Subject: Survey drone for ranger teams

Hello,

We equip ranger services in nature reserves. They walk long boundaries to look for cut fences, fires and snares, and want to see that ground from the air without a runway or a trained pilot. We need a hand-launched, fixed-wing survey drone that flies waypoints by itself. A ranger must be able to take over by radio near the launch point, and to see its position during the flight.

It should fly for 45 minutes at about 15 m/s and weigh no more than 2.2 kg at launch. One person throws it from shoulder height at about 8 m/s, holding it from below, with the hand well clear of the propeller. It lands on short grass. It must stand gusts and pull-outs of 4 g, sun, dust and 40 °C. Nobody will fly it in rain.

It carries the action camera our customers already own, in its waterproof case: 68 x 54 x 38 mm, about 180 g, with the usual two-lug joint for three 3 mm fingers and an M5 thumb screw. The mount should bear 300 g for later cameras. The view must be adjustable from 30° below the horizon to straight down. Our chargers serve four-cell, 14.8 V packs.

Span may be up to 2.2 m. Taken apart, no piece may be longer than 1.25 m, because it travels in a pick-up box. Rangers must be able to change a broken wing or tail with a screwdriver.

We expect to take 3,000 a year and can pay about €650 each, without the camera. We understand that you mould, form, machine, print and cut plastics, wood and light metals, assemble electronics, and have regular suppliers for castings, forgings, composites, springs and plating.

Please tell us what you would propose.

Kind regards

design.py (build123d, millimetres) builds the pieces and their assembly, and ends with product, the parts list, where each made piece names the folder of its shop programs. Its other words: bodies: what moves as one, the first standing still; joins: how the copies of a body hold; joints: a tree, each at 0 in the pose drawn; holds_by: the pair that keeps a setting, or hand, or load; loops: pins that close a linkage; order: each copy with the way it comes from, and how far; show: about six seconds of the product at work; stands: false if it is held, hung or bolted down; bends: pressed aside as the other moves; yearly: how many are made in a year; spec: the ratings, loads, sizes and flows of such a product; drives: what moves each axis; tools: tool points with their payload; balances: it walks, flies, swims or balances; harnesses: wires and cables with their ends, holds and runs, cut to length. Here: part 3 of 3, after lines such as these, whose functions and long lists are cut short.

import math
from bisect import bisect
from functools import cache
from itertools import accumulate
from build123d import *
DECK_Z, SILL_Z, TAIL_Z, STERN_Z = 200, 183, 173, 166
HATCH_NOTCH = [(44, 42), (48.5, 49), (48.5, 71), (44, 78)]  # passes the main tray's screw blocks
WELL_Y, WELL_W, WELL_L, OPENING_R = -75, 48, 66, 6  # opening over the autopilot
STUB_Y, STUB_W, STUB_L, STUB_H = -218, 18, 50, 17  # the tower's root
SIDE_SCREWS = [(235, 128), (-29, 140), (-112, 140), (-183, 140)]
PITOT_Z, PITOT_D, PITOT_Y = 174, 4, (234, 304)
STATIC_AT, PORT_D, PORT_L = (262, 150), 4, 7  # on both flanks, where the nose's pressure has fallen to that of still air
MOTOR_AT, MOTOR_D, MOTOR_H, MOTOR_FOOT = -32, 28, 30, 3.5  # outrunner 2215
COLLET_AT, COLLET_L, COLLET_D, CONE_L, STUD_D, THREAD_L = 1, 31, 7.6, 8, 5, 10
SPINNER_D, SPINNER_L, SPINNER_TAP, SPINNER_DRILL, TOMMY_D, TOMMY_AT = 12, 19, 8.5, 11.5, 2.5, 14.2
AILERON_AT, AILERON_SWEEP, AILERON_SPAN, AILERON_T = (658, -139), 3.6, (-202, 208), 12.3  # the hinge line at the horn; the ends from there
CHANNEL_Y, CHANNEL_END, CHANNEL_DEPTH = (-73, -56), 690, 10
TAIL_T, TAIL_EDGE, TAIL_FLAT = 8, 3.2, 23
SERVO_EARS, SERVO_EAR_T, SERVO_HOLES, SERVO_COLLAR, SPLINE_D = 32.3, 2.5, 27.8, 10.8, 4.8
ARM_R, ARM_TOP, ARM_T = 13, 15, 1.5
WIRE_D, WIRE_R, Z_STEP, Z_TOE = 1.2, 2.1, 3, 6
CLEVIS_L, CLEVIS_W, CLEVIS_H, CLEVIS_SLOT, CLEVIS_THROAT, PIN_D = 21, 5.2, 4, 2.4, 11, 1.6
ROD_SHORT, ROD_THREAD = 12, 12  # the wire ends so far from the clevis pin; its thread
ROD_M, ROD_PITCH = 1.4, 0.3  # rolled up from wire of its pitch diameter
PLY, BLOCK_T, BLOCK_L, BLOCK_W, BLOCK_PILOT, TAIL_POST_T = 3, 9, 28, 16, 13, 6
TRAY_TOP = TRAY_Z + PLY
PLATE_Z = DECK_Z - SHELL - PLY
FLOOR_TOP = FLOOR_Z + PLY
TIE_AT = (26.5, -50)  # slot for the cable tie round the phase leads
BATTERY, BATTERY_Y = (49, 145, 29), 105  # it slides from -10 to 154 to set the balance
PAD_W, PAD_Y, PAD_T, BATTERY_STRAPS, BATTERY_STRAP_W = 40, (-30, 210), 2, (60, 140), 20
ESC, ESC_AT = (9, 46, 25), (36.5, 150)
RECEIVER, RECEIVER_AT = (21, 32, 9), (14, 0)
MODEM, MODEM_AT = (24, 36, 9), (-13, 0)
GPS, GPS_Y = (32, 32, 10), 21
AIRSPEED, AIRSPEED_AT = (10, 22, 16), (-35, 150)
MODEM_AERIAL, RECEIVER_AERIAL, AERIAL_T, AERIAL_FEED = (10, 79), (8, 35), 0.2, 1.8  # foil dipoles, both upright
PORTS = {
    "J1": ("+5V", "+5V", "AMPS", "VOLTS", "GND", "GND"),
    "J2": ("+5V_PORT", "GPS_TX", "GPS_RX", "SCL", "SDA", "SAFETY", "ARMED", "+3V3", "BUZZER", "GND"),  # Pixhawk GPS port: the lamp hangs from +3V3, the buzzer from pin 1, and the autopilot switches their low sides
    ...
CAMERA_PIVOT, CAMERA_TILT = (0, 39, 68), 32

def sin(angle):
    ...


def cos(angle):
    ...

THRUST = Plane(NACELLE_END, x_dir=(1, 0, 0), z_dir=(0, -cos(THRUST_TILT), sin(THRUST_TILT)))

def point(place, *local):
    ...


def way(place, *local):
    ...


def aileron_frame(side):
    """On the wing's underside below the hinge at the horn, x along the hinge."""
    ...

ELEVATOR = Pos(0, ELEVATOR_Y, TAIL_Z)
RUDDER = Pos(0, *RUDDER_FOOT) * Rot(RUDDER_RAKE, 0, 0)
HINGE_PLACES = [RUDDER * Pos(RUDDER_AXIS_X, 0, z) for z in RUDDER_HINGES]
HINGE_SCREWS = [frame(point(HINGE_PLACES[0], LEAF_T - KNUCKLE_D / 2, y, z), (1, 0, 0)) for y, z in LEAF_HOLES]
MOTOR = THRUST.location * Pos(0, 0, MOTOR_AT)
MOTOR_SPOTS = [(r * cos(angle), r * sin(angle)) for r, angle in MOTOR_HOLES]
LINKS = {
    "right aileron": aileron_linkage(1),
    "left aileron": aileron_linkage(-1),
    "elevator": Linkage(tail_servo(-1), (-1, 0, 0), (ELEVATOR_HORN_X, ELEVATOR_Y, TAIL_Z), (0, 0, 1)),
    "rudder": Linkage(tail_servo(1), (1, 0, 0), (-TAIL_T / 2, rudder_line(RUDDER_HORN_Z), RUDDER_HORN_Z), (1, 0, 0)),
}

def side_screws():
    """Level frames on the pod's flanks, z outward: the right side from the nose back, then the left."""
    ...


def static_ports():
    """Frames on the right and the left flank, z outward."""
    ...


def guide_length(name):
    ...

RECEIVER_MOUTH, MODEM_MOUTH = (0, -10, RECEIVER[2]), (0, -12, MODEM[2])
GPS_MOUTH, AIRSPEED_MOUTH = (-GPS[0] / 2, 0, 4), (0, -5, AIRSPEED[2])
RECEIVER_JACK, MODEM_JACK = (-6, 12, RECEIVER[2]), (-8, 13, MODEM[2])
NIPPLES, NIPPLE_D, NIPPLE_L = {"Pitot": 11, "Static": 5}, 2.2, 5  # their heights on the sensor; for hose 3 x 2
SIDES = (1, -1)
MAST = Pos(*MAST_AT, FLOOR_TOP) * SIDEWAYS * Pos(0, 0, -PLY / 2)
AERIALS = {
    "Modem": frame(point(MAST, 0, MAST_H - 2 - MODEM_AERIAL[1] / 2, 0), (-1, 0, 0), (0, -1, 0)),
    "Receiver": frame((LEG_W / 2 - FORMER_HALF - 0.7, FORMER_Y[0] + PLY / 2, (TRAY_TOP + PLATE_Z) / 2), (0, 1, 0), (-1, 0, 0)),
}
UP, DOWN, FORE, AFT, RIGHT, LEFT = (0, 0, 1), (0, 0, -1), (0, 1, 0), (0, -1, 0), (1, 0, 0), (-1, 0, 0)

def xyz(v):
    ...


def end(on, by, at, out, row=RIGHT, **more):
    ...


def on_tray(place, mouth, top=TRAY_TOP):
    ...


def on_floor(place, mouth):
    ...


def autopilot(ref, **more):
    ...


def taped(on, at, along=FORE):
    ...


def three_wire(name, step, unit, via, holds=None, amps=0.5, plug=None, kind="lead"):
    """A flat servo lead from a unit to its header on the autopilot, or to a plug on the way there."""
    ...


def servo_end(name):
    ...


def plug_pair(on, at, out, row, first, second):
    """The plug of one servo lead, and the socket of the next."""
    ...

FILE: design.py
def aileron_leads(hand, side):
    """The servo unplugs in its bay, and the wing under its root; between the two the lead lies in the wing's channel."""
    name, k, y, z = f"{hand.lower()} aileron", SIDES.index(side) + 1, CHANNEL_Y[0] + 5, DECK_Z + CHANNEL_DEPTH - 2.5
    bay = plug_pair(f"{hand} wing-1", (side * 655, y, z), (side, 0, 0), FORE, f"{hand} aileron lead", f"{hand} aileron wing lead")
    root = plug_pair(f"Root fitting-{k}", (side * 17, WELL_Y, DECK_Z - 1.6), AFT, RIGHT, f"{hand} aileron wing lead", f"{hand} aileron extension")
    holds = {f"tape {i}": taped(f"{hand} wing-1", (side * (540 - 100 * i), y, z), RIGHT) for i in range(6)}
    channel = [item for hold in holds for item in (hold, 100)][:-1]
    return [
        three_wire(name, f"@{hand.lower()} servo set", servo_end(name), [19], plug=bay[0]),
        three_wire(name, f"@{hand.lower()} servo set", bay[1], [101, *channel, 77, [side * 12, y, 205], [side * 7, -73, 196], [side * 7, -93, 196], [side * 12, -100, 197]], holds, plug=root[0], kind="wing lead"),
        three_wire(name, "Lid screw-1", root[1], [115, [side * 16, -48, 191], [side * 10, -36, 188], [side * 4, -48, 188], [side * 6, -89, 188]], kind="extension"),
    ]


def tail_lead(name, side, k):
    return three_wire(name, f"Arm screw-{k}", servo_end(name), [90, [side * 7, -121, 142], [side * 6, -114, 165], [side * 5, -108, 187]])


def port_lead(name, ref, after, unit, via, holds=None, amps=0.2, pins=None):
    """A JST GH lead from a unit to its port on the autopilot; pins are the unit's, where they lie in another order."""
    supply = {"+5V": "red", "+5V_PORT": "red", "GND": "black"}
    wires = [[net, f"unit.{pins[k - 1] if pins else k}", f"pilot.{k}", "AWG28 " + supply.get(net, "white"), amps if net in supply else 0.01] for k, net in enumerate(PORTS[ref], 1)]
    return {"name": name, "after": after, "ends": {"unit": unit, "pilot": autopilot(ref)}, "holds": holds or {}, "runs": [{"via": ["unit", *via, "pilot"], "cover": "twisted"}], "wires": wires}


def phase_leads(name, other, after, unit, via, out, holds=None):
    """The motor's and the controller's three wires meet at bullet plugs inside the tower."""
    bullets = {"by": "bullet", "at": [0, STUB_Y, 240], "out": xyz(out), "row": xyz(RIGHT), "pitch": 5, "amps": 40, "mates": f"{other}.bullets", "after": "@motor"}
    wires = [[phase, f"unit.{k}", f"bullets.{k}", f"AWG16 {colour} silicone", 19] for k, (phase, colour) in enumerate((("U", "red"), ("V", "black"), ("W", "blue")), 1)]
    return {"name": name, "after": after, "ends": {"unit": unit, "bullets": bullets}, "holds": holds or {}, "runs": [{"via": ["unit", *via, "bullets"], "cover": "twisted"}], "wires": wires}


def hoses(name, ends, runs, holds=None):
    """Silicone hose to one nipple of the airspeed sensor."""
    sensor = end("Airspeed sensor-1", "fitting", on_floor(AIRSPEED_AT, (0, AIRSPEED[1] / 2 + NIPPLE_L, NIPPLES[name])), FORE)
    return {"name": f"{name} hose", "after": "Pitot probe-1", "ends": {**ends, "sensor": sensor}, "holds": holds or {}, "runs": runs, "cables": [{"kind": "silicone hose 3x2", "d": 3, "from": run[0], "to": run[-1]} for run in runs]}


def port_nipple(k):
    place = static_ports()[k - 1]
    return end(f"Static port-{k}", "fitting", point(place, 0, 0, -PORT_L - NIPPLE_L), way(place, 0, 0, -1), UP, after="Static port-2")


def aerial(unit, jack, leaves, feed, via):
    """The coax of a foil dipole, with its U.FL plug on the radio."""
    place = AERIALS[unit]
    ends = {"radio": end(f"{unit}-1", "U.FL", jack, UP, Vector(leaves).cross(Vector(UP)), exit=xyz(leaves)), "foil": end(f"{unit} aerial-1", "lead", point(place, *feed[0]), way(place, *feed[1]), UP)}
    return {"name": f"{unit} coax", "after": "Side screw-6", "ends": ends, "runs": [["radio", *via, "foil"]], "cables": [{"kind": "50 ohm coax 1.13", "d": 1.13, "from": "radio", "to": "foil"}]}


# Supply rails
#   VBAT   battery, 14.8 V, 19 A at full throttle, 26 A at most: battery lead to the power board. Its XT60 plug is the isolator and cuts all drives.
#   VESC   VBAT after the shunts: controller lead to the speed controller, which cuts the motor at 3.2 V a cell, on overload and when hot.
#          It has no fuse, since the servos live on it and must steer the glide after a motor fault.
#   +5V    converter on the power board behind a 0.75 A fuse (1.5 A at 5 V): power lead to the autopilot, and on to the receiver.
#          The converter gives 5.3 V to a diode, which keeps the USB supply from the speed controller.
#   +5V_PORT  4.8 V from a low-drop regulator that limits at 0.7 A: modem, satellite receiver and airspeed sensor, whose faults leave the autopilot running.
#   +3V3   regulator on the autopilot, 0.6 A: processor, inertial sensor, barometer and log.
#   SERVO  regulator in the speed controller, 5 V, 3 A: throttle lead to the autopilot's headers.
# Loads
#   Motor: speed controller, motor leads. It has no encoder; the controller brakes it. Arming and throttle cut act on J7.
#   Servos: autopilot J5 and J9 (ailerons), J6 (elevator), J8 (rudder), each by its own lead.
#   Receiver J10; satellite receiver with compass, safety button, armed lamp (through R8) and buzzer (driver Q1) J2; modem J3; airspeed sensor J4. The camera has its own cell.
#   Firmware and log: micro USB J11, through the well with the wing off.
HARNESSES = [
    {"name": "Battery lead", "after": "Battery-1",
     "ends": {"pack": end("Battery-1", "lead", on_floor((-8, BATTERY_Y), (0, BATTERY[1] / 2 - 8, PAD_T + BATTERY[2])), UP, pitch=5), "plug": {"board": "Power board-1", "ref": "J1"}},
     "runs": [["pack", 170, [-9, 159, 155], [-15, 134, 156], [-2, 116, 158], [12, 140, 161], "plug"]],
     "wires": [["GND", "pack.1", "plug.1", "AWG14 black silicone", 22], ["VBAT", "pack.2", "plug.2", "AWG14 red silicone", 22]]},
    {"name": "Controller lead", "after": "Speed controller-1",
     "ends": {"esc": end("Speed controller-1", "lead", on_floor(ESC_AT, (0, ESC[1] / 2, 16)), FORE, UP, pitch=4), "pads": {"board": "Power board-1", "ref": "J2"}},
     "runs": [["esc", 80, [36, 192, 134], [31, 207, 146], [19, 211, 147], "pads"]],
     "wires": [["GND", "esc.1", "pads.1", "AWG14 black silicone", 22], ["VESC", "esc.2", "pads.2", "AWG14 red silicone", 22]]},
    phase_leads("Motor leads", "Phase leads", "@motor", end("Motor base-1", "lead", point(MOTOR, 0, -12, 0), -THRUST.z_dir, pitch=3), [49, [0, -230, 268]], UP),
    phase_leads("Phase leads", "Motor leads", "Side screw-6", end("Speed controller-1", "lead", on_floor(ESC_AT, (1, -ESC[1] / 2, 8)), AFT, UP, pitch=3),
                [66, "front", 132, [38, 20, 136], [34, -12, 152], "middle", 132, [35, -112, 163], "rear", 90, [14, -200, 186], [2, STUB_Y + 3, 198], [0, STUB_Y, 212]], DOWN,
                {"front": taped("Battery tray-1", (37, 62, FLOOR_TOP + 3)), "middle": {"tie": "Main tray-1", "at": [TIE_AT[0] + 5, TIE_AT[1], TRAY_TOP + 3], "along": xyz(FORE)}, "rear": taped("Wing plate-1", (23, -168, PLATE_Z - 3))}),
    three_wire("throttle", "Side screw-6", end("Speed controller-1", "lead", on_floor(ESC_AT, (-1, -ESC[1] / 2, 20)), AFT, UP, pitch=1), [130, [33, 80, 138], [28, 36, 155], "radio", 126, [19, -22, 172], [14, -60, 176], [2, -90, 184]],
               {"radio": taped("Receiver-1", on_tray(RECEIVER_AT, (8, 8, RECEIVER[2] + 1.5)))}, amps=2),
    port_lead("Receiver lead", "J10", "Receiver-1", end("Receiver-1", "Dupont 3", on_tray(RECEIVER_AT, RECEIVER_MOUTH), UP), [105, [15, -22, 181], [18, -60, 182], [17, -84, 180]], amps=0.1, pins=(2, 1, 3)),
    *aileron_leads("Right", 1),
    *aileron_leads("Left", -1),
    tail_lead("elevator", -1, 3),
    tail_lead("rudder", 1, 4),
    port_lead("Power lead", "J1", "Side screw-6", {"board": "Power board-1", "ref": "J3"}, [125, [-22, 208, 147], [-33, 185, 146], "mast", 115, [-31, 50, 155], [-10, 28, 159], "radio", 85, [-3, -22, 178], [7, -43, 178]],
              {"mast": taped("Aerial mast-1", point(MAST, 0, 36, PLY + 1.7)), "radio": taped("Modem-1", on_tray(MODEM_AT, (8, 10, MODEM[2] + 1.7)))}, 0.35),
    port_lead("Satellite lead", "J2", "@wing anchor", end("Satellite receiver-1", "JST GH 10", Vector(0, GPS_Y, PLATE_Z + PLY) + GPS_MOUTH, LEFT, FORE), [105, [-30, 17, 197], [-24, 0, 186], [-9, -22, 182], [-7, -43, 179]]),
    port_lead("Modem lead", "J3", "Modem-1", end("Modem-1", "JST GH 4", on_tray(MODEM_AT, MODEM_MOUTH), UP), [85, [-13, -22, 171], [-21, -48, 180], [-19, -66, 180]]),
    port_lead("Airspeed lead", "J4", "Side screw-6", end("Airspeed sensor-1", "JST GH 4", on_floor(AIRSPEED_AT, AIRSPEED_MOUTH), UP, FORE), [45, [-35, 136, 141], "mast", 110, [-31, 50, 148], "radio", 85, [-15, -22, 175], [-15, -53, 177]],
              {"mast": taped("Aerial mast-1", point(MAST, 0, 29, PLY + 1.5)), "radio": taped("Modem-1", on_tray(MODEM_AT, (0, 10, MODEM[2] + 1.5)))}),
    hoses("Pitot", {"probe": end("Pitot probe-1", "fitting", (0, PITOT_Y[0] - NIPPLE_L, PITOT_Z), AFT)}, [["probe", 120, [-14, 213, 173], [-35, 208, 160], [-39, 198, 132], "sensor"]]),
    # The two ports meet in a tee, which evens out a sideslip
    hoses("Static", {"right": port_nipple(1), "left": port_nipple(2), "tee": {"by": "splice", "at": [0, 255, 147], "along": xyz(RIGHT)}},
          [["right", 22, "tee"], ["left", 22, "tee"], ["tee", 125, [16, 258, 133], [0, 257, 117], [-26, 250, 117], [-33, 232, 117], "tray", 40, "sensor"]],
          {"tray": taped("Battery tray-1", (-33, 205, FLOOR_TOP + 2))}),
    aerial("Receiver", on_tray(RECEIVER_AT, RECEIVER_JACK), LEFT, ((0, 0, AERIAL_FEED), UP), [55, [-10, 8, 166], [-23, -4, 171]]),
    aerial("Modem", on_tray(MODEM_AT, MODEM_JACK), FORE, ((1.5, 0, 1), RIGHT), [100, [-32, 50, 164]]),
]


def copies(name, *numbers):
    """One number: all copies up to it. Several: those copies."""
    return [f"{name}-{k}" for k in (numbers if len(numbers) > 1 else range(1, numbers[0] + 1))]


def put(what, direction=None, travel=30, **more):
    step = {"put": [what] if isinstance(what, str) else what, **more}
    return step if direction is None else {**step, "from": xyz(direction), "travel": travel}


def made(folder, material, finish, **more):
    return {"folder": folder, "material": material, "finish": finish, **more}


def bought(name, material, finish, grams, **more):
    return {"bought": name, "material": material, "finish": finish, "grams": grams, **more}


def foam(folder):
    return made(folder, "foam", FOAM_WHITE)


def plywood(folder):
    return made(folder, "plywood", "plywood")


def thread(male, d, pitch, start, end):
    return {"male": male, "d": d, "pitch": pitch, "from": xyz(start), "to": xyz(end)}


def rod_piece(folder, link, **more):
    ends = [(run * cos(link.droop), 0, Z_STEP - run * sin(link.droop)) for run in (link.length, link.length - ROD_THREAD)]
    return made(folder, "stainless steel 304", "stainless steel", threads=[thread(True, ROD_M, ROD_PITCH, *ends)], **more)


WHITE, FOAM_WHITE, BLACK = "#f4f1ea plastic", "#ebe9e2 plastic", "black plastic"
SERVO = "hobby servo micro 9 g, plastic gears, 0.15 N m"
OUTRUNNER = "brushless outrunner motor 2215, 1200 KV, 14.8 V 280 W, shaft 3.17"
ACTION_CAMERA = "HD action camera with its own cell, in its waterproof case"
NYLON_HINGE = "pinned nylon model hinge 10 x 32"
HINGE_TAPE = "self-adhesive hinge tape 16 mm"
RODS = dict(zip(LINKS, ("Aileron rod-1", "Aileron rod-2", "Elevator rod-1", "Rudder rod-1")))
NUMBER = {name: k + 1 for k, name in enumerate(LINKS)}
# Control surfaces: a point on the hinge, its direction, throw, and what the surface carries
SURFACES = {
    "right aileron": (point(aileron_frame(1), 0, 0, AILERON_T), way(aileron_frame(1), 1, 0, 0), 20, ["Right aileron-1", "Stiffener-1"]),
    "left aileron": (point(aileron_frame(-1), 0, 0, AILERON_T), way(aileron_frame(-1), 1, 0, 0), 20, ["Left aileron-1", "Stiffener-2"]),
    "elevator": (point(ELEVATOR, 0, 0, TAIL_T), Vector(RIGHT), 20, ["Elevator-1", "Stiffener-3"]),
    "rudder": (HINGE_PLACES[1].position, way(RUDDER, 0, 0, 1), 25, ["Rudder-1", *copies("Rudder hinge leaf", 3)]),
}
TAPES = {"right aileron": "Right hinge tape-1", "left aileron": "Left hinge tape-1", "elevator": "Elevator hinge tape-1"}
SERVO_STALL, SERVO_SPEED = 0.15, 500


def surface_bodies(name):
    k = NUMBER[name]
    return {
        name: [*SURFACES[name][3], f"Horn-{k}", f"Backplate-{k}", *copies("Horn screw", 2 * k - 1, 2 * k)],
        f"{name} servo": [f"Servo output-{k}", f"Servo arm-{k}", f"Arm screw-{k}"],
        f"{name} rod": [RODS[name], f"Clevis-{k}"],
    }


def surface_joints(name):
    (at, axis, throw, _), link = SURFACES[name], LINKS[name]
    shaft = xyz(way(link.arm, 0, 0, 1))
    swing = {"type": "hinge", "range": [-65, 65]} if "aileron" in name else {"type": "ball", "range": {"tilt": [-2, 2], "lean": [-2, 2], "turn": [-65, 65]}}
    return [
        {"name": name, "type": "hinge", "on": "airframe", "moves": name, "at": xyz(at), "axis": xyz(axis), "range": [-throw, throw], **({"flexes": TAPES[name]} if name in TAPES else {})},
        {"name": f"{name} servo", "type": "hinge", "on": "airframe", "moves": f"{name} servo", "at": xyz(point(link.arm, 0, 0, SERVO_COLLAR)), "axis": shaft, "range": [-60, 60]},
        {"name": f"{name} rod", "on": f"{name} servo", "moves": f"{name} rod", "at": xyz(link.eye), "axis": shaft, **swing},
    ]


def surface_drive(name):
    at, axis, *_ = SURFACES[name]
    ratio, k = (LINKS[name].pin - at).cross(axis).length / ARM_R, NUMBER[name]
    return {"joint": name, "by": [f"Servo case-{k}", f"Servo output-{k}"], "rated": round(SERVO_STALL * ratio / 3, 3), "peak": round(SERVO_STALL * ratio * 0.95, 2), "speed": round(SERVO_SPEED / ratio), "brake": False}


def horn_steps(name):
    k, inward = NUMBER[name], way(LINKS[name].horn, 0, 0, 1)
    return [put(f"Backplate-{k}", inward), put(f"Horn-{k}", -inward), put(copies("Horn screw", 2 * k - 1, 2 * k), -inward)]


def tail_servo_steps(name, side):
    """Servo and arm go in, and come out again, through the bay under the wing."""
    k = NUMBER[name]
    return [
        put([f"Servo case-{k}", f"Servo output-{k}"], UP, 90), put(copies("Servo screw", 2 * k - 5, 2 * k - 4), UP, 70),
        # The rod has gone up the boom inside its guide, Z-bend first, and the arm is hooked over it before it goes on the spline
        put(f"Servo arm-{k}", path=[[0, 0, 8], [-side * 6, 0, 0], [0, 0, 60]]), put(RODS[name], in_place="threaded"), put(f"Arm screw-{k}", UP, 60)]


def panel_steps(hand):
    name, low = f"{hand.lower()} aileron", hand.lower()
    k, link = NUMBER[name], LINKS[name]
    shaft = way(link.arm, 0, 0, 1)
    return [
        {"group": f"{name} set", "steps": [put(f"{hand} aileron-1"), put(f"Stiffener-{k}", DOWN), *horn_steps(name)]},
        {"group": f"{low} servo set", "steps": [put(RODS[name]), put(f"Servo arm-{k}", along=RODS[name]), put(f"Clevis-{k}", link.way), put([f"Servo case-{k}", f"Servo output-{k}"], -shaft), put(f"Arm screw-{k}", shaft)]},
        {"group": f"{low} panel", "steps": [
            put(f"{hand} wing-1"), put(f"Spar-{k}", DOWN), put(f"Joiner stop-{k}", (-SIDES[k - 1], 0, 0), 430), put(f"Root fitting-{k}", DOWN),
            put(f"@{name} set", DOWN), put(TAPES[name], UP), put(f"@{low} servo set", DOWN, 40), put(f"Spar cover-{k}", DOWN)]},
    ]


def side_screw_steps(*numbers):
    return [put(f"Side screw-{k}", way(side_screws()[k - 1], 0, 0, 1)) for k in numbers]


NOTCH_Y = (HATCH_NOTCH[0][1] + HATCH_NOTCH[-1][1]) / 2

product = {
    "name": "Hand-launched fixed-wing survey drone",
    "yearly": 3000,
    "pieces": {
        "Fuselage": made("fuselage", "HDPE", WHITE),
        "Canopy": made("canopy", "PETG", "#23262e plastic"),
        "Canopy frame": plywood("canopy_frame"),
        "Canopy key": plywood("canopy_key"),
        "Wing cover": made("wing_cover", "ASA", WHITE),
        "Right tower half": made("right_tower", "ASA", WHITE),
        "Left tower half": made("left_tower", "ASA", WHITE),
        "Motor bulkhead": made("bulkhead", "aluminium 5052-H32", "black anodised"),
        "Collet": made("collet", "aluminium 7075-T6", "aluminium", threads=[thread(True, STUD_D, 0.8, (0, 0, COLLET_L), (0, 0, COLLET_L - THREAD_L))]),
        "Prop driver": made("prop_driver", "aluminium 6061-T6", "aluminium"),
        "Spinner nut": made("spinner_nut", "aluminium 6061-T6", "aluminium", threads=[thread(False, STUD_D, 0.8, (0, 0, 0), (0, 0, SPINNER_TAP))]),
        "Propeller": made("propeller", "PA6-GF30", BLACK),
        "Right wing": foam("right_wing"),
        "Left wing": foam("left_wing"),
        "Right aileron": foam("right_aileron"),
        "Left aileron": foam("left_aileron"),
        "Spar cover": foam("spar_cover"),
        "Tailplane": foam("tailplane"),
        "Elevator": foam("elevator"),
        "Fin": foam("fin"),
        "Rudder": foam("rudder"),
        "Root fitting": made("root_fitting", "PA6-GF30", BLACK),
        "Fin foot": made("fin_foot", "ASA", WHITE),
        "Fin spar": made("fin_spar", "aluminium 6061-T6", "aluminium"),
        "Horn": made("horn", "PA6", WHITE),
        "Backplate": made("backplate", "PA6", WHITE),
        "Aileron rod": rod_piece("aileron_rod", LINKS["right aileron"]),
        "Elevator rod": rod_piece("elevator_rod", LINKS["elevator"], flexible=True),
        "Rudder rod": rod_piece("rudder_rod", LINKS["rudder"], flexible=True),
        "Rear tray": plywood("rear_tray"),
        "Main tray": plywood("main_tray"),
        "Battery tray": plywood("battery_tray"),
        "Servo rail": plywood("servo_rail"),
        "Keel runner": plywood("keel_runner"),
        "Nose bearer": plywood("nose_bearer"),
        "Rear bearer": plywood("rear_bearer"),
        "Aerial mast": plywood("aerial_mast"),
        "Former": plywood("former"),
        "Guide former": plywood("guide_former"),
        "Nose former": plywood("nose_former"),
        "Wing plate": plywood("wing_plate"),
        "Nut keeper": plywood("nut_keeper"),
        "Screw block": plywood("screw_block"),
        "Tail post": made("tail_post", "acetal (POM)", BLACK, threads=[thread(False, 2, 0.4, *((place.position.Y, place.position.Z, z) for z in (TAIL_POST_T, 0))) for place in HINGE_SCREWS]),
        "Damping pad": made("damping_pad", "foam", "dark grey plastic"),
        "Battery bumper": made("bumper", "foam", "dark grey plastic"),
        "Autopilot case": made("pilot_case", "ABS", BLACK),
        "Autopilot lid": made("pilot_lid", "ABS", BLACK),
        "Autopilot board": made("autopilot_board", "FR4", "green plastic"),
        "Power board": made("power_board", "FR4", "white plastic"),
        "Camera foot": made("camera_foot", "PC", BLACK),
        "Motor base": bought(OUTRUNNER, "aluminium", "black anodised", 8, threads=[thread(False, 3, 0.5, (x, y, 0), (x, y, MOTOR_FOOT)) for x, y in MOTOR_SPOTS]),
        "Motor stator": bought(OUTRUNNER, "copper on silicon steel", "copper", 28),
        "Motor bell": bought(OUTRUNNER, "aluminium and steel", "aluminium", 26),
        "Motor bearing": bought(OUTRUNNER, "bearing steel 100Cr6", "steel", 0.8),
        "Servo case": bought(SERVO, "pa6, glass-filled", "#1c2a5e plastic", 8.3),
        "Servo output": bought(SERVO, "pom", WHITE, 0.3, threads=[thread(False, 2, 0.4, (0, 0, SERVO_COLLAR + 3), (0, 0, SERVO_COLLAR - 2))]),
        "Servo arm": bought("splined servo arm for a 9 g servo", "pom", WHITE, 0.3),
        "Speed controller": bought("brushless speed controller 30 A, 2 to 4 cells, with 5 V 3 A switching regulator, brake, and overload and low-voltage cut-off", "FR4 in shrink sleeve", "red plastic", 26),
        "Battery": bought("lithium polymer pack 4S 14.8 V 5200 mAh 10C, with balance socket", "pouch cells", "blue plastic", 435),
        "Receiver": bought("2.4 GHz control receiver with PPM output, 5 V 0.3 W", "ABS", BLACK, 10),
        "Modem": bought("915 MHz telemetry modem, 5 V 1 W", "aluminium", "aluminium", 15),
        "Satellite receiver": bought("GNSS receiver with patch aerial, compass, safety button, lamp and buzzer, 5 V 0.3 W", "ABS", BLACK, 18),
        "Airspeed sensor": bought("differential pressure sensor module, I2C, 5 V 0.02 W", "PBT", BLACK, 4),
        "Pitot probe": bought("pitot tube 4 x 70 with countersunk mouth", "aluminium", "aluminium", 2.2),
        "Static port": bought("flush snap-in static port 4, with hose nipple", "PA6", WHITE, 0.1),
        "Receiver aerial": bought("self-adhesive 2.4 GHz foil dipole 35 x 8, 50 ohm, with coax and U.FL plug", "polyimide", BLACK, 0.4),
        "Modem aerial": bought("self-adhesive 915 MHz foil dipole 79 x 10, 50 ohm, with coax and U.FL plug", "polyimide", BLACK, 0.7),
        "Camera case": bought(ACTION_CAMERA, "PC", "clear", 52),
        "Camera door": bought(ACTION_CAMERA, "PC", "clear", 20),
        "Camera": bought(ACTION_CAMERA, "ABS", BLACK, 98),
        "Camera latch": bought(ACTION_CAMERA, "PA6", BLACK, 8),
        "Thumb screw": bought("action-camera thumb screw M5 x 21", "stainless steel with a PC knob", BLACK, 8, threads=[thread(True, 5, 0.8, (0, 0, -8), (0, 0, -21))]),
        "Spar": bought("pultruded carbon tube 12 x 10 x 700", "carbon fibre", BLACK, 36),
        "Joiner": bought("pultruded carbon tube 10 x 8 x 800, ground to 9.9", "carbon fibre", BLACK, 35),
        "Stiffener": bought("pultruded carbon tube 3 x 2 x 390", "carbon fibre", BLACK, 2.4),
        "Joiner stop": bought("wood dowel 10 x 10", "beech", "beech", 0.6),
        "Elevator guide": bought(f"pultruded carbon tube 3 x 2 x {guide_length('elevator')}", "carbon fibre", BLACK, 2.3),
        "Rudder guide": bought(f"pultruded carbon tube 3 x 2 x {guide_length('rudder')}", "carbon fibre", BLACK, 2.4),
        "Clevis": bought("one-piece nylon snap clevis M1.4, pin 1.6", "PA6", BLACK, 0.3, flexible=True, threads=[thread(False, ROD_M, ROD_PITCH, (0, CLEVIS_L, 0), (0, CLEVIS_THROAT, 0))]),
        "Fin hinge leaf": bought(NYLON_HINGE, "PA6", WHITE, 0.3),
        "Rudder hinge leaf": bought(NYLON_HINGE, "PA6", WHITE, 0.2),
        "Right hinge tape": bought(HINGE_TAPE + ", right", "PET", FOAM_WHITE, 1, flexible=True),
        "Left hinge tape": bought(HINGE_TAPE + ", left", "PET", FOAM_WHITE, 1, flexible=True),
        "Elevator hinge tape": bought(HINGE_TAPE, "PET", FOAM_WHITE, 1, flexible=True),
        "Canopy strap": bought("hook-and-loop strap 18 mm", "fabric", "#1d1715 fabric", 7),
        "Battery strap": bought("hook-and-loop strap 20 mm", "fabric", "black fabric", 3),
        "Battery pad": bought("self-adhesive hook-and-loop pad 40 x 240", "fabric", "black fabric", 7),
        "Camera tape": bought("self-adhesive cloth tape", "fabric", "#1a1817 fabric", 4),
        "Belly guard": bought("clear self-adhesive skid film", "PET", "clear", 1.5, flexible=True),
        "Tower screw": {"bought": "TAPPING 2.9x13"},
        "Tail screw": {"bought": "TAPPING 2.9x16", "finish": "blackened steel"},
        "Foot screw": {"bought": "TAPPING 2.9x13", "finish": "blackened steel"},
        "Side screw": {"bought": "TAPPING 2.2x13", "finish": "blackened steel"},
        "Servo screw": {"bought": "TAPPING 2.2x13"},
        "Lid screw": {"bought": "TAPPING 2.2x13"},
        "Board screw": {"bought": "ISO7045 M2x12"},
        "Board nut": {"bought": "ISO4032 M2"},
        "Hinge screw": {"bought": "ISO7045 M2x8", "finish": "blackened steel"},
        "Horn screw": {"bought": "TAPPING 2.2x9.5"},
        "Arm screw": {"bought": "ISO7045 M2x5"},
        "Motor screw": {"bought": "ISO7045 M3x6"},
        "Wing bolt": {"bought": "ISO7045 M4x35"},
        "Captive nut": {"bought": "ISO4032 M4"},
        "Dome nut": {"bought": "DIN1587 M5"},
        "Prop washer": {"bought": "ISO7089 M5"},
        "Hinge lock washer": bought("split lock washer DIN 127 B 2", "steel", "blackened steel", 0.05),
        "Board lock washer": bought("split lock washer DIN 127 B 2", "steel", "blackened steel", 0.05),
        "Motor lock washer": bought("split lock washer DIN 127 B 3", "steel", "zinc steel", 0.13),
        "Wing lock washer": bought("split lock washer DIN 127 B 4", "steel", "zinc steel", 0.22),
        "Spacer": bought("round spacer M2.5 x 5, bore 2.7, outside 5, nylon", "PA6", WHITE, 0.1),
    },
    "bodies": {
        "airframe": ["Fuselage-1"],
        "propeller": ["Motor bell-1", "Collet-1", "Prop driver-1", "Propeller-1", "Prop washer-1", "Spinner nut-1"],
        "camera": ["Camera case-1", "Camera-1", "Camera door-1", "Camera latch-1"],
        **{body: members for name in LINKS for body, members in surface_bodies(name).items()},
    },
    "joins": [
        *([a, b, "glue"] for a, b in [
            ("Canopy-1", "Canopy frame-1"), ("Canopy key-1", "Canopy frame-1"),
            ("Camera tape-1", "Fuselage-1"), ("Camera tape-1", "Camera foot-1"), ("Belly guard-1", "Fuselage-1"), ("Dome nut-1", "Camera foot-1"),
            *((piece, f"{hand} wing-1") for k, hand in ((1, "Right"), (2, "Left")) for piece in (f"Spar-{k}", f"Spar cover-{k}", f"Root fitting-{k}", f"Servo case-{k}", f"{hand} hinge tape-1")),
            *((piece, f"{hand} aileron-1") for k, hand in ((1, "Right"), (2, "Left")) for piece in (f"Stiffener-{k}", f"{hand} hinge tape-1")),
            *((f"Horn-{k}", SURFACES[name][3][0]) for name, k in NUMBER.items()),
            ("Joiner stop-1", "Spar-1"), ("Joiner stop-2", "Spar-2"), ("Stiffener-3", "Elevator-1"), ("Stiffener-4", "Tailplane-1"),
            ("Elevator hinge tape-1", "Tailplane-1"), ("Elevator hinge tape-1", "Elevator-1"),
            ("Fin-1", "Fin foot-1"), ("Fin spar-1", "Fin-1"), ("Fin spar-1", "Fin foot-1"), ("Fin foot-1", "Tailplane-1"),
            *((leaf, "Fin-1") for leaf in copies("Fin hinge leaf", 2, 3)), *((leaf, "Rudder-1") for leaf in copies("Rudder hinge leaf", 3)),
            *((piece, "Main tray-1") for piece in (*copies("Screw block", 3, 4), *copies("Former", 2), "Servo rail-1", "Damping pad-1", "Receiver-1", "Modem-1")),
            *((piece, "Rear tray-1") for piece in ("Rear bearer-1", "Guide former-1")),
            *((piece, "Battery tray-1") for piece in (*copies("Keel runner", 2), "Nose former-1", "Aerial mast-1", "Battery pad-1", "Airspeed sensor-1", "Speed controller-1")),
            *((piece, "Nose former-1") for piece in ("Nose bearer-1", "Battery bumper-1", "Pitot probe-1")),
            ("Modem aerial-1", "Aerial mast-1"), ("Receiver aerial-1", "Former-1"),
            *((piece, "Wing plate-1") for piece in (*copies("Former", 2), *copies("Nut keeper", 2), "Satellite receiver-1")),
            *((f"Captive nut-{k}", f"Nut keeper-{(k + 1) // 2}") for k in range(1, 5)),
            ("Elevator guide-1", "Guide former-1"), ("Rudder guide-1", "Guide former-1"), ("Autopilot case-1", "Damping pad-1")]),
        ["Canopy strap-1", "Fuselage-1", "tie"], ["Canopy strap-1", "Canopy-1", "tie"],
        *([strap, piece, "tie"] for strap in copies("Battery strap", 2) for piece in ("Battery tray-1", "Battery-1")),
        ["Collet-1", "Motor bell-1", "clamp"],  # the spinner nut shuts the slit through the driver's cone, with no screw across it
        *([port, "Fuselage-1", "snap"] for port in copies("Static port", 2)),
    ],
    "joints": [
        # The propeller runs anticlockwise as seen from its nut, so its drag tightens the right-hand thread
        {"name": "propeller", "type": "hinge", "on": "airframe", "moves": "propeller", "at": xyz(MOTOR.position), "axis": xyz(THRUST.z_dir)},
        *(joint for name in LINKS for joint in surface_joints(name)),
        {"name": "camera tilt", "type": "hinge", "on": "airframe", "moves": "camera", "at": xyz(CAMERA_PIVOT), "axis": xyz(RIGHT), "range": [-60, 110], "holds_by": ["Camera foot-1", "Camera case-1"]},
    ],
    "loops": [{"between": [f"{name} rod", name], "at": xyz(link.pin), "axis": xyz(way(link.clevis, 1, 0, 0)), **({} if "aileron" in name else {"type": "ball"})} for name, link in LINKS.items()],
    "bends": [[f"{name} rod-1", f"{name} guide-1"] for name in ("Elevator", "Rudder")],
    "drives": [
        {"joint": "propeller", "by": ["Motor stator-1", "Motor bell-1"], "rated": 0.14, "peak": 0.17, "speed": 88000, "brake": False},
        *(surface_drive(name) for name in LINKS),
    ],
    "tools": [{"on": "Camera foot-1", "at": xyz(CAMERA_PIVOT), "payload_kg": 0.3}],
    "harnesses": HARNESSES,
    "order": [
        {"group": "frame", "steps": [
            put("Main tray-1"), put(["Servo rail-1", *copies("Screw block", 3, 4)], DOWN), put(copies("Former", 2), UP), put("Receiver aerial-1", FORE),
            put("Damping pad-1", UP), put("Autopilot case-1", UP), put("Autopilot board-1", UP), put("Autopilot lid-1", UP),
            put(copies("Lid screw", 4), UP), put(["Receiver-1", "Modem-1"], UP),
            {"group": "wing anchor", "steps": [put("Wing plate-1"), put(copies("Nut keeper", 2), DOWN), put(copies("Captive nut", 4), DOWN), put("Satellite receiver-1", UP)]},
            put("@wing anchor", UP)]},
        {"group": "battery deck", "steps": [
            put("Battery tray-1"), put(copies("Keel runner", 2), DOWN), put("Nose former-1", FORE), put("Nose bearer-1", FORE), put(["Battery bumper-1", *copies("Spacer", 4)], AFT),
            put("Power board-1", AFT), put(copies("Board lock washer", 4), AFT), put(copies("Board screw", 4), AFT), put(copies("Board nut", 4), FORE),
            put(["Battery pad-1", "Airspeed sensor-1", "Speed controller-1", "Aerial mast-1"], UP), put("Modem aerial-1", LEFT)]},
        {"group": "rear deck", "steps": [put("Rear tray-1"), put("Rear bearer-1", DOWN), put("Guide former-1", UP)]},
        # The three decks are glued up on the bench and only screwed in the hull; each slides until its bearer or blocks meet the narrowing skin
        put("Fuselage-1"), *(put(f"Static port-{k}", way(place, 0, 0, 1)) for k, place in enumerate(static_ports(), 1)),
        put("@battery deck", path=[[0, -75, 14], [0, 0, 66], [0, 108, 0], [0, 0, 80]]), *side_screw_steps(1, 5), put("Pitot probe-1", FORE, 80),
        put("@rear deck", path=[[0, 260, 0], [0, 0, 140]]), *side_screw_steps(4, 8),
        put("Elevator guide-1", LINKS["elevator"].way, 520), put("Rudder guide-1", LINKS["rudder"].way, 520),
        put("@frame", path=[[0, NOTCH_Y - SIDE_SCREWS[2][0], 0], [0, 0, 140]]), *side_screw_steps(3, 7),
        *(put(f"Screw block-{k}", path=[[0, NOTCH_Y - SIDE_SCREWS[1][0], 0], [-side * 20, 0, 0], [0, 0, 140]]) for k, side in enumerate(SIDES, 1)), *side_screw_steps(2, 6),
        *tail_servo_steps("elevator", -1), *tail_servo_steps("rudder", 1),
        put("Clevis-3", LINKS["elevator"].way, 60), put("Clevis-4", LINKS["rudder"].way),
        {"group": "motor", "steps": [put(["Motor base-1", "Motor stator-1", "Motor bell-1", *copies("Motor bearing", 2)]), *(put(what, -THRUST.z_dir) for what in ("Motor bulkhead-1", copies("Motor lock washer", 4), copies("Motor screw", 4)))]},
        put("Left tower half-1", LEFT, 60), put("@motor", RIGHT, 60), put("Right tower half-1", RIGHT, 60), put(copies("Tower screw", 4), RIGHT, 40),
        {"group": "tailplane", "steps": [
            put("Elevator-1"), put("Stiffener-3", DOWN), *horn_steps("elevator"), put("Tailplane-1", FORE), put("Stiffener-4", DOWN), put("Elevator hinge tape-1", UP), put("Fin foot-1", UP, 60)]},
        {"group": "fin set", "steps": [put("Fin-1"), put("Fin spar-1", RIGHT)]},
        put("Tail post-1", DOWN, 50), put("@tailplane", UP, 60), put(copies("Tail screw", 2), DOWN), put("@fin set", UP, 50),
        {"group": "rudder set", "steps": [put("Rudder-1"), *horn_steps("rudder"), *(put([f"Rudder hinge leaf-{k}", f"Fin hinge leaf-{k}"], RIGHT) for k in (1, 2, 3))]},
        put("@rudder set", AFT, 80), put(copies("Hinge lock washer", 2), RIGHT), put(copies("Hinge screw", 2), RIGHT),
        {"group": "wing", "steps": [*panel_steps("Right"), *panel_steps("Left"), put("@right panel"), put("Joiner-1", LEFT, 420), put("@left panel", LEFT, 420)]},
        put("@wing", UP, 130), put("Wing cover-1", UP, 120), put(copies("Wing lock washer", 4), UP, 70), put(copies("Wing bolt", 4), UP, 70),
        put("Camera foot-1", DOWN), put(copies("Foot screw", 4), DOWN), put(["Camera tape-1", "Belly guard-1"], DOWN, 90), put("Dome nut-1", RIGHT),
        put(["Camera case-1", "Camera-1", "Camera door-1", "Camera latch-1"], DOWN), put("Thumb screw-1", LEFT, 40),
        *(put(piece, THRUST.z_dir, 40) for piece in ("Collet-1", "Prop driver-1", "Propeller-1", "Prop washer-1", "Spinner nut-1")),
        put("Battery-1", path=[[0, 15, 66], [0, 24, 0], [0, 0, 80]]), put(copies("Battery strap", 2), in_place="tied"),
        {"group": "canopy", "steps": [put("Canopy frame-1"), put("Canopy key-1", DOWN), put("Canopy-1", UP, 70)]},
        put("@canopy", UP, 80), put("Canopy strap-1", in_place="tied"),
    ],
    "show": [
        {"move": {"propeller": 1440, "elevator": -18}, "seconds": 1.2, "steady": True},
        {"move": {"propeller": 3240, "elevator": -5, "right aileron": -20, "left aileron": 20, "rudder": 25}, "seconds": 1.2, "steady": True},
        {"move": {"propeller": 5760, "right aileron": 20, "left aileron": -20, "rudder": -25}, "seconds": 1.6, "steady": True},
        {"move": {"propeller": 7560, "elevator": 15, "right aileron": 0, "left aileron": 0, "rudder": 0}, "seconds": 1.2, "steady": True},
        {"move": {"propeller": 9000, "elevator": 0}, "seconds": 1, "steady": True},
    ],
    "balances": True,
    "stands": False,
    "spec": {"size": [2000, 1090, None], "grams": 2200, "volts": 14.8, "watts": 82, "run_hours": 0.75},
}
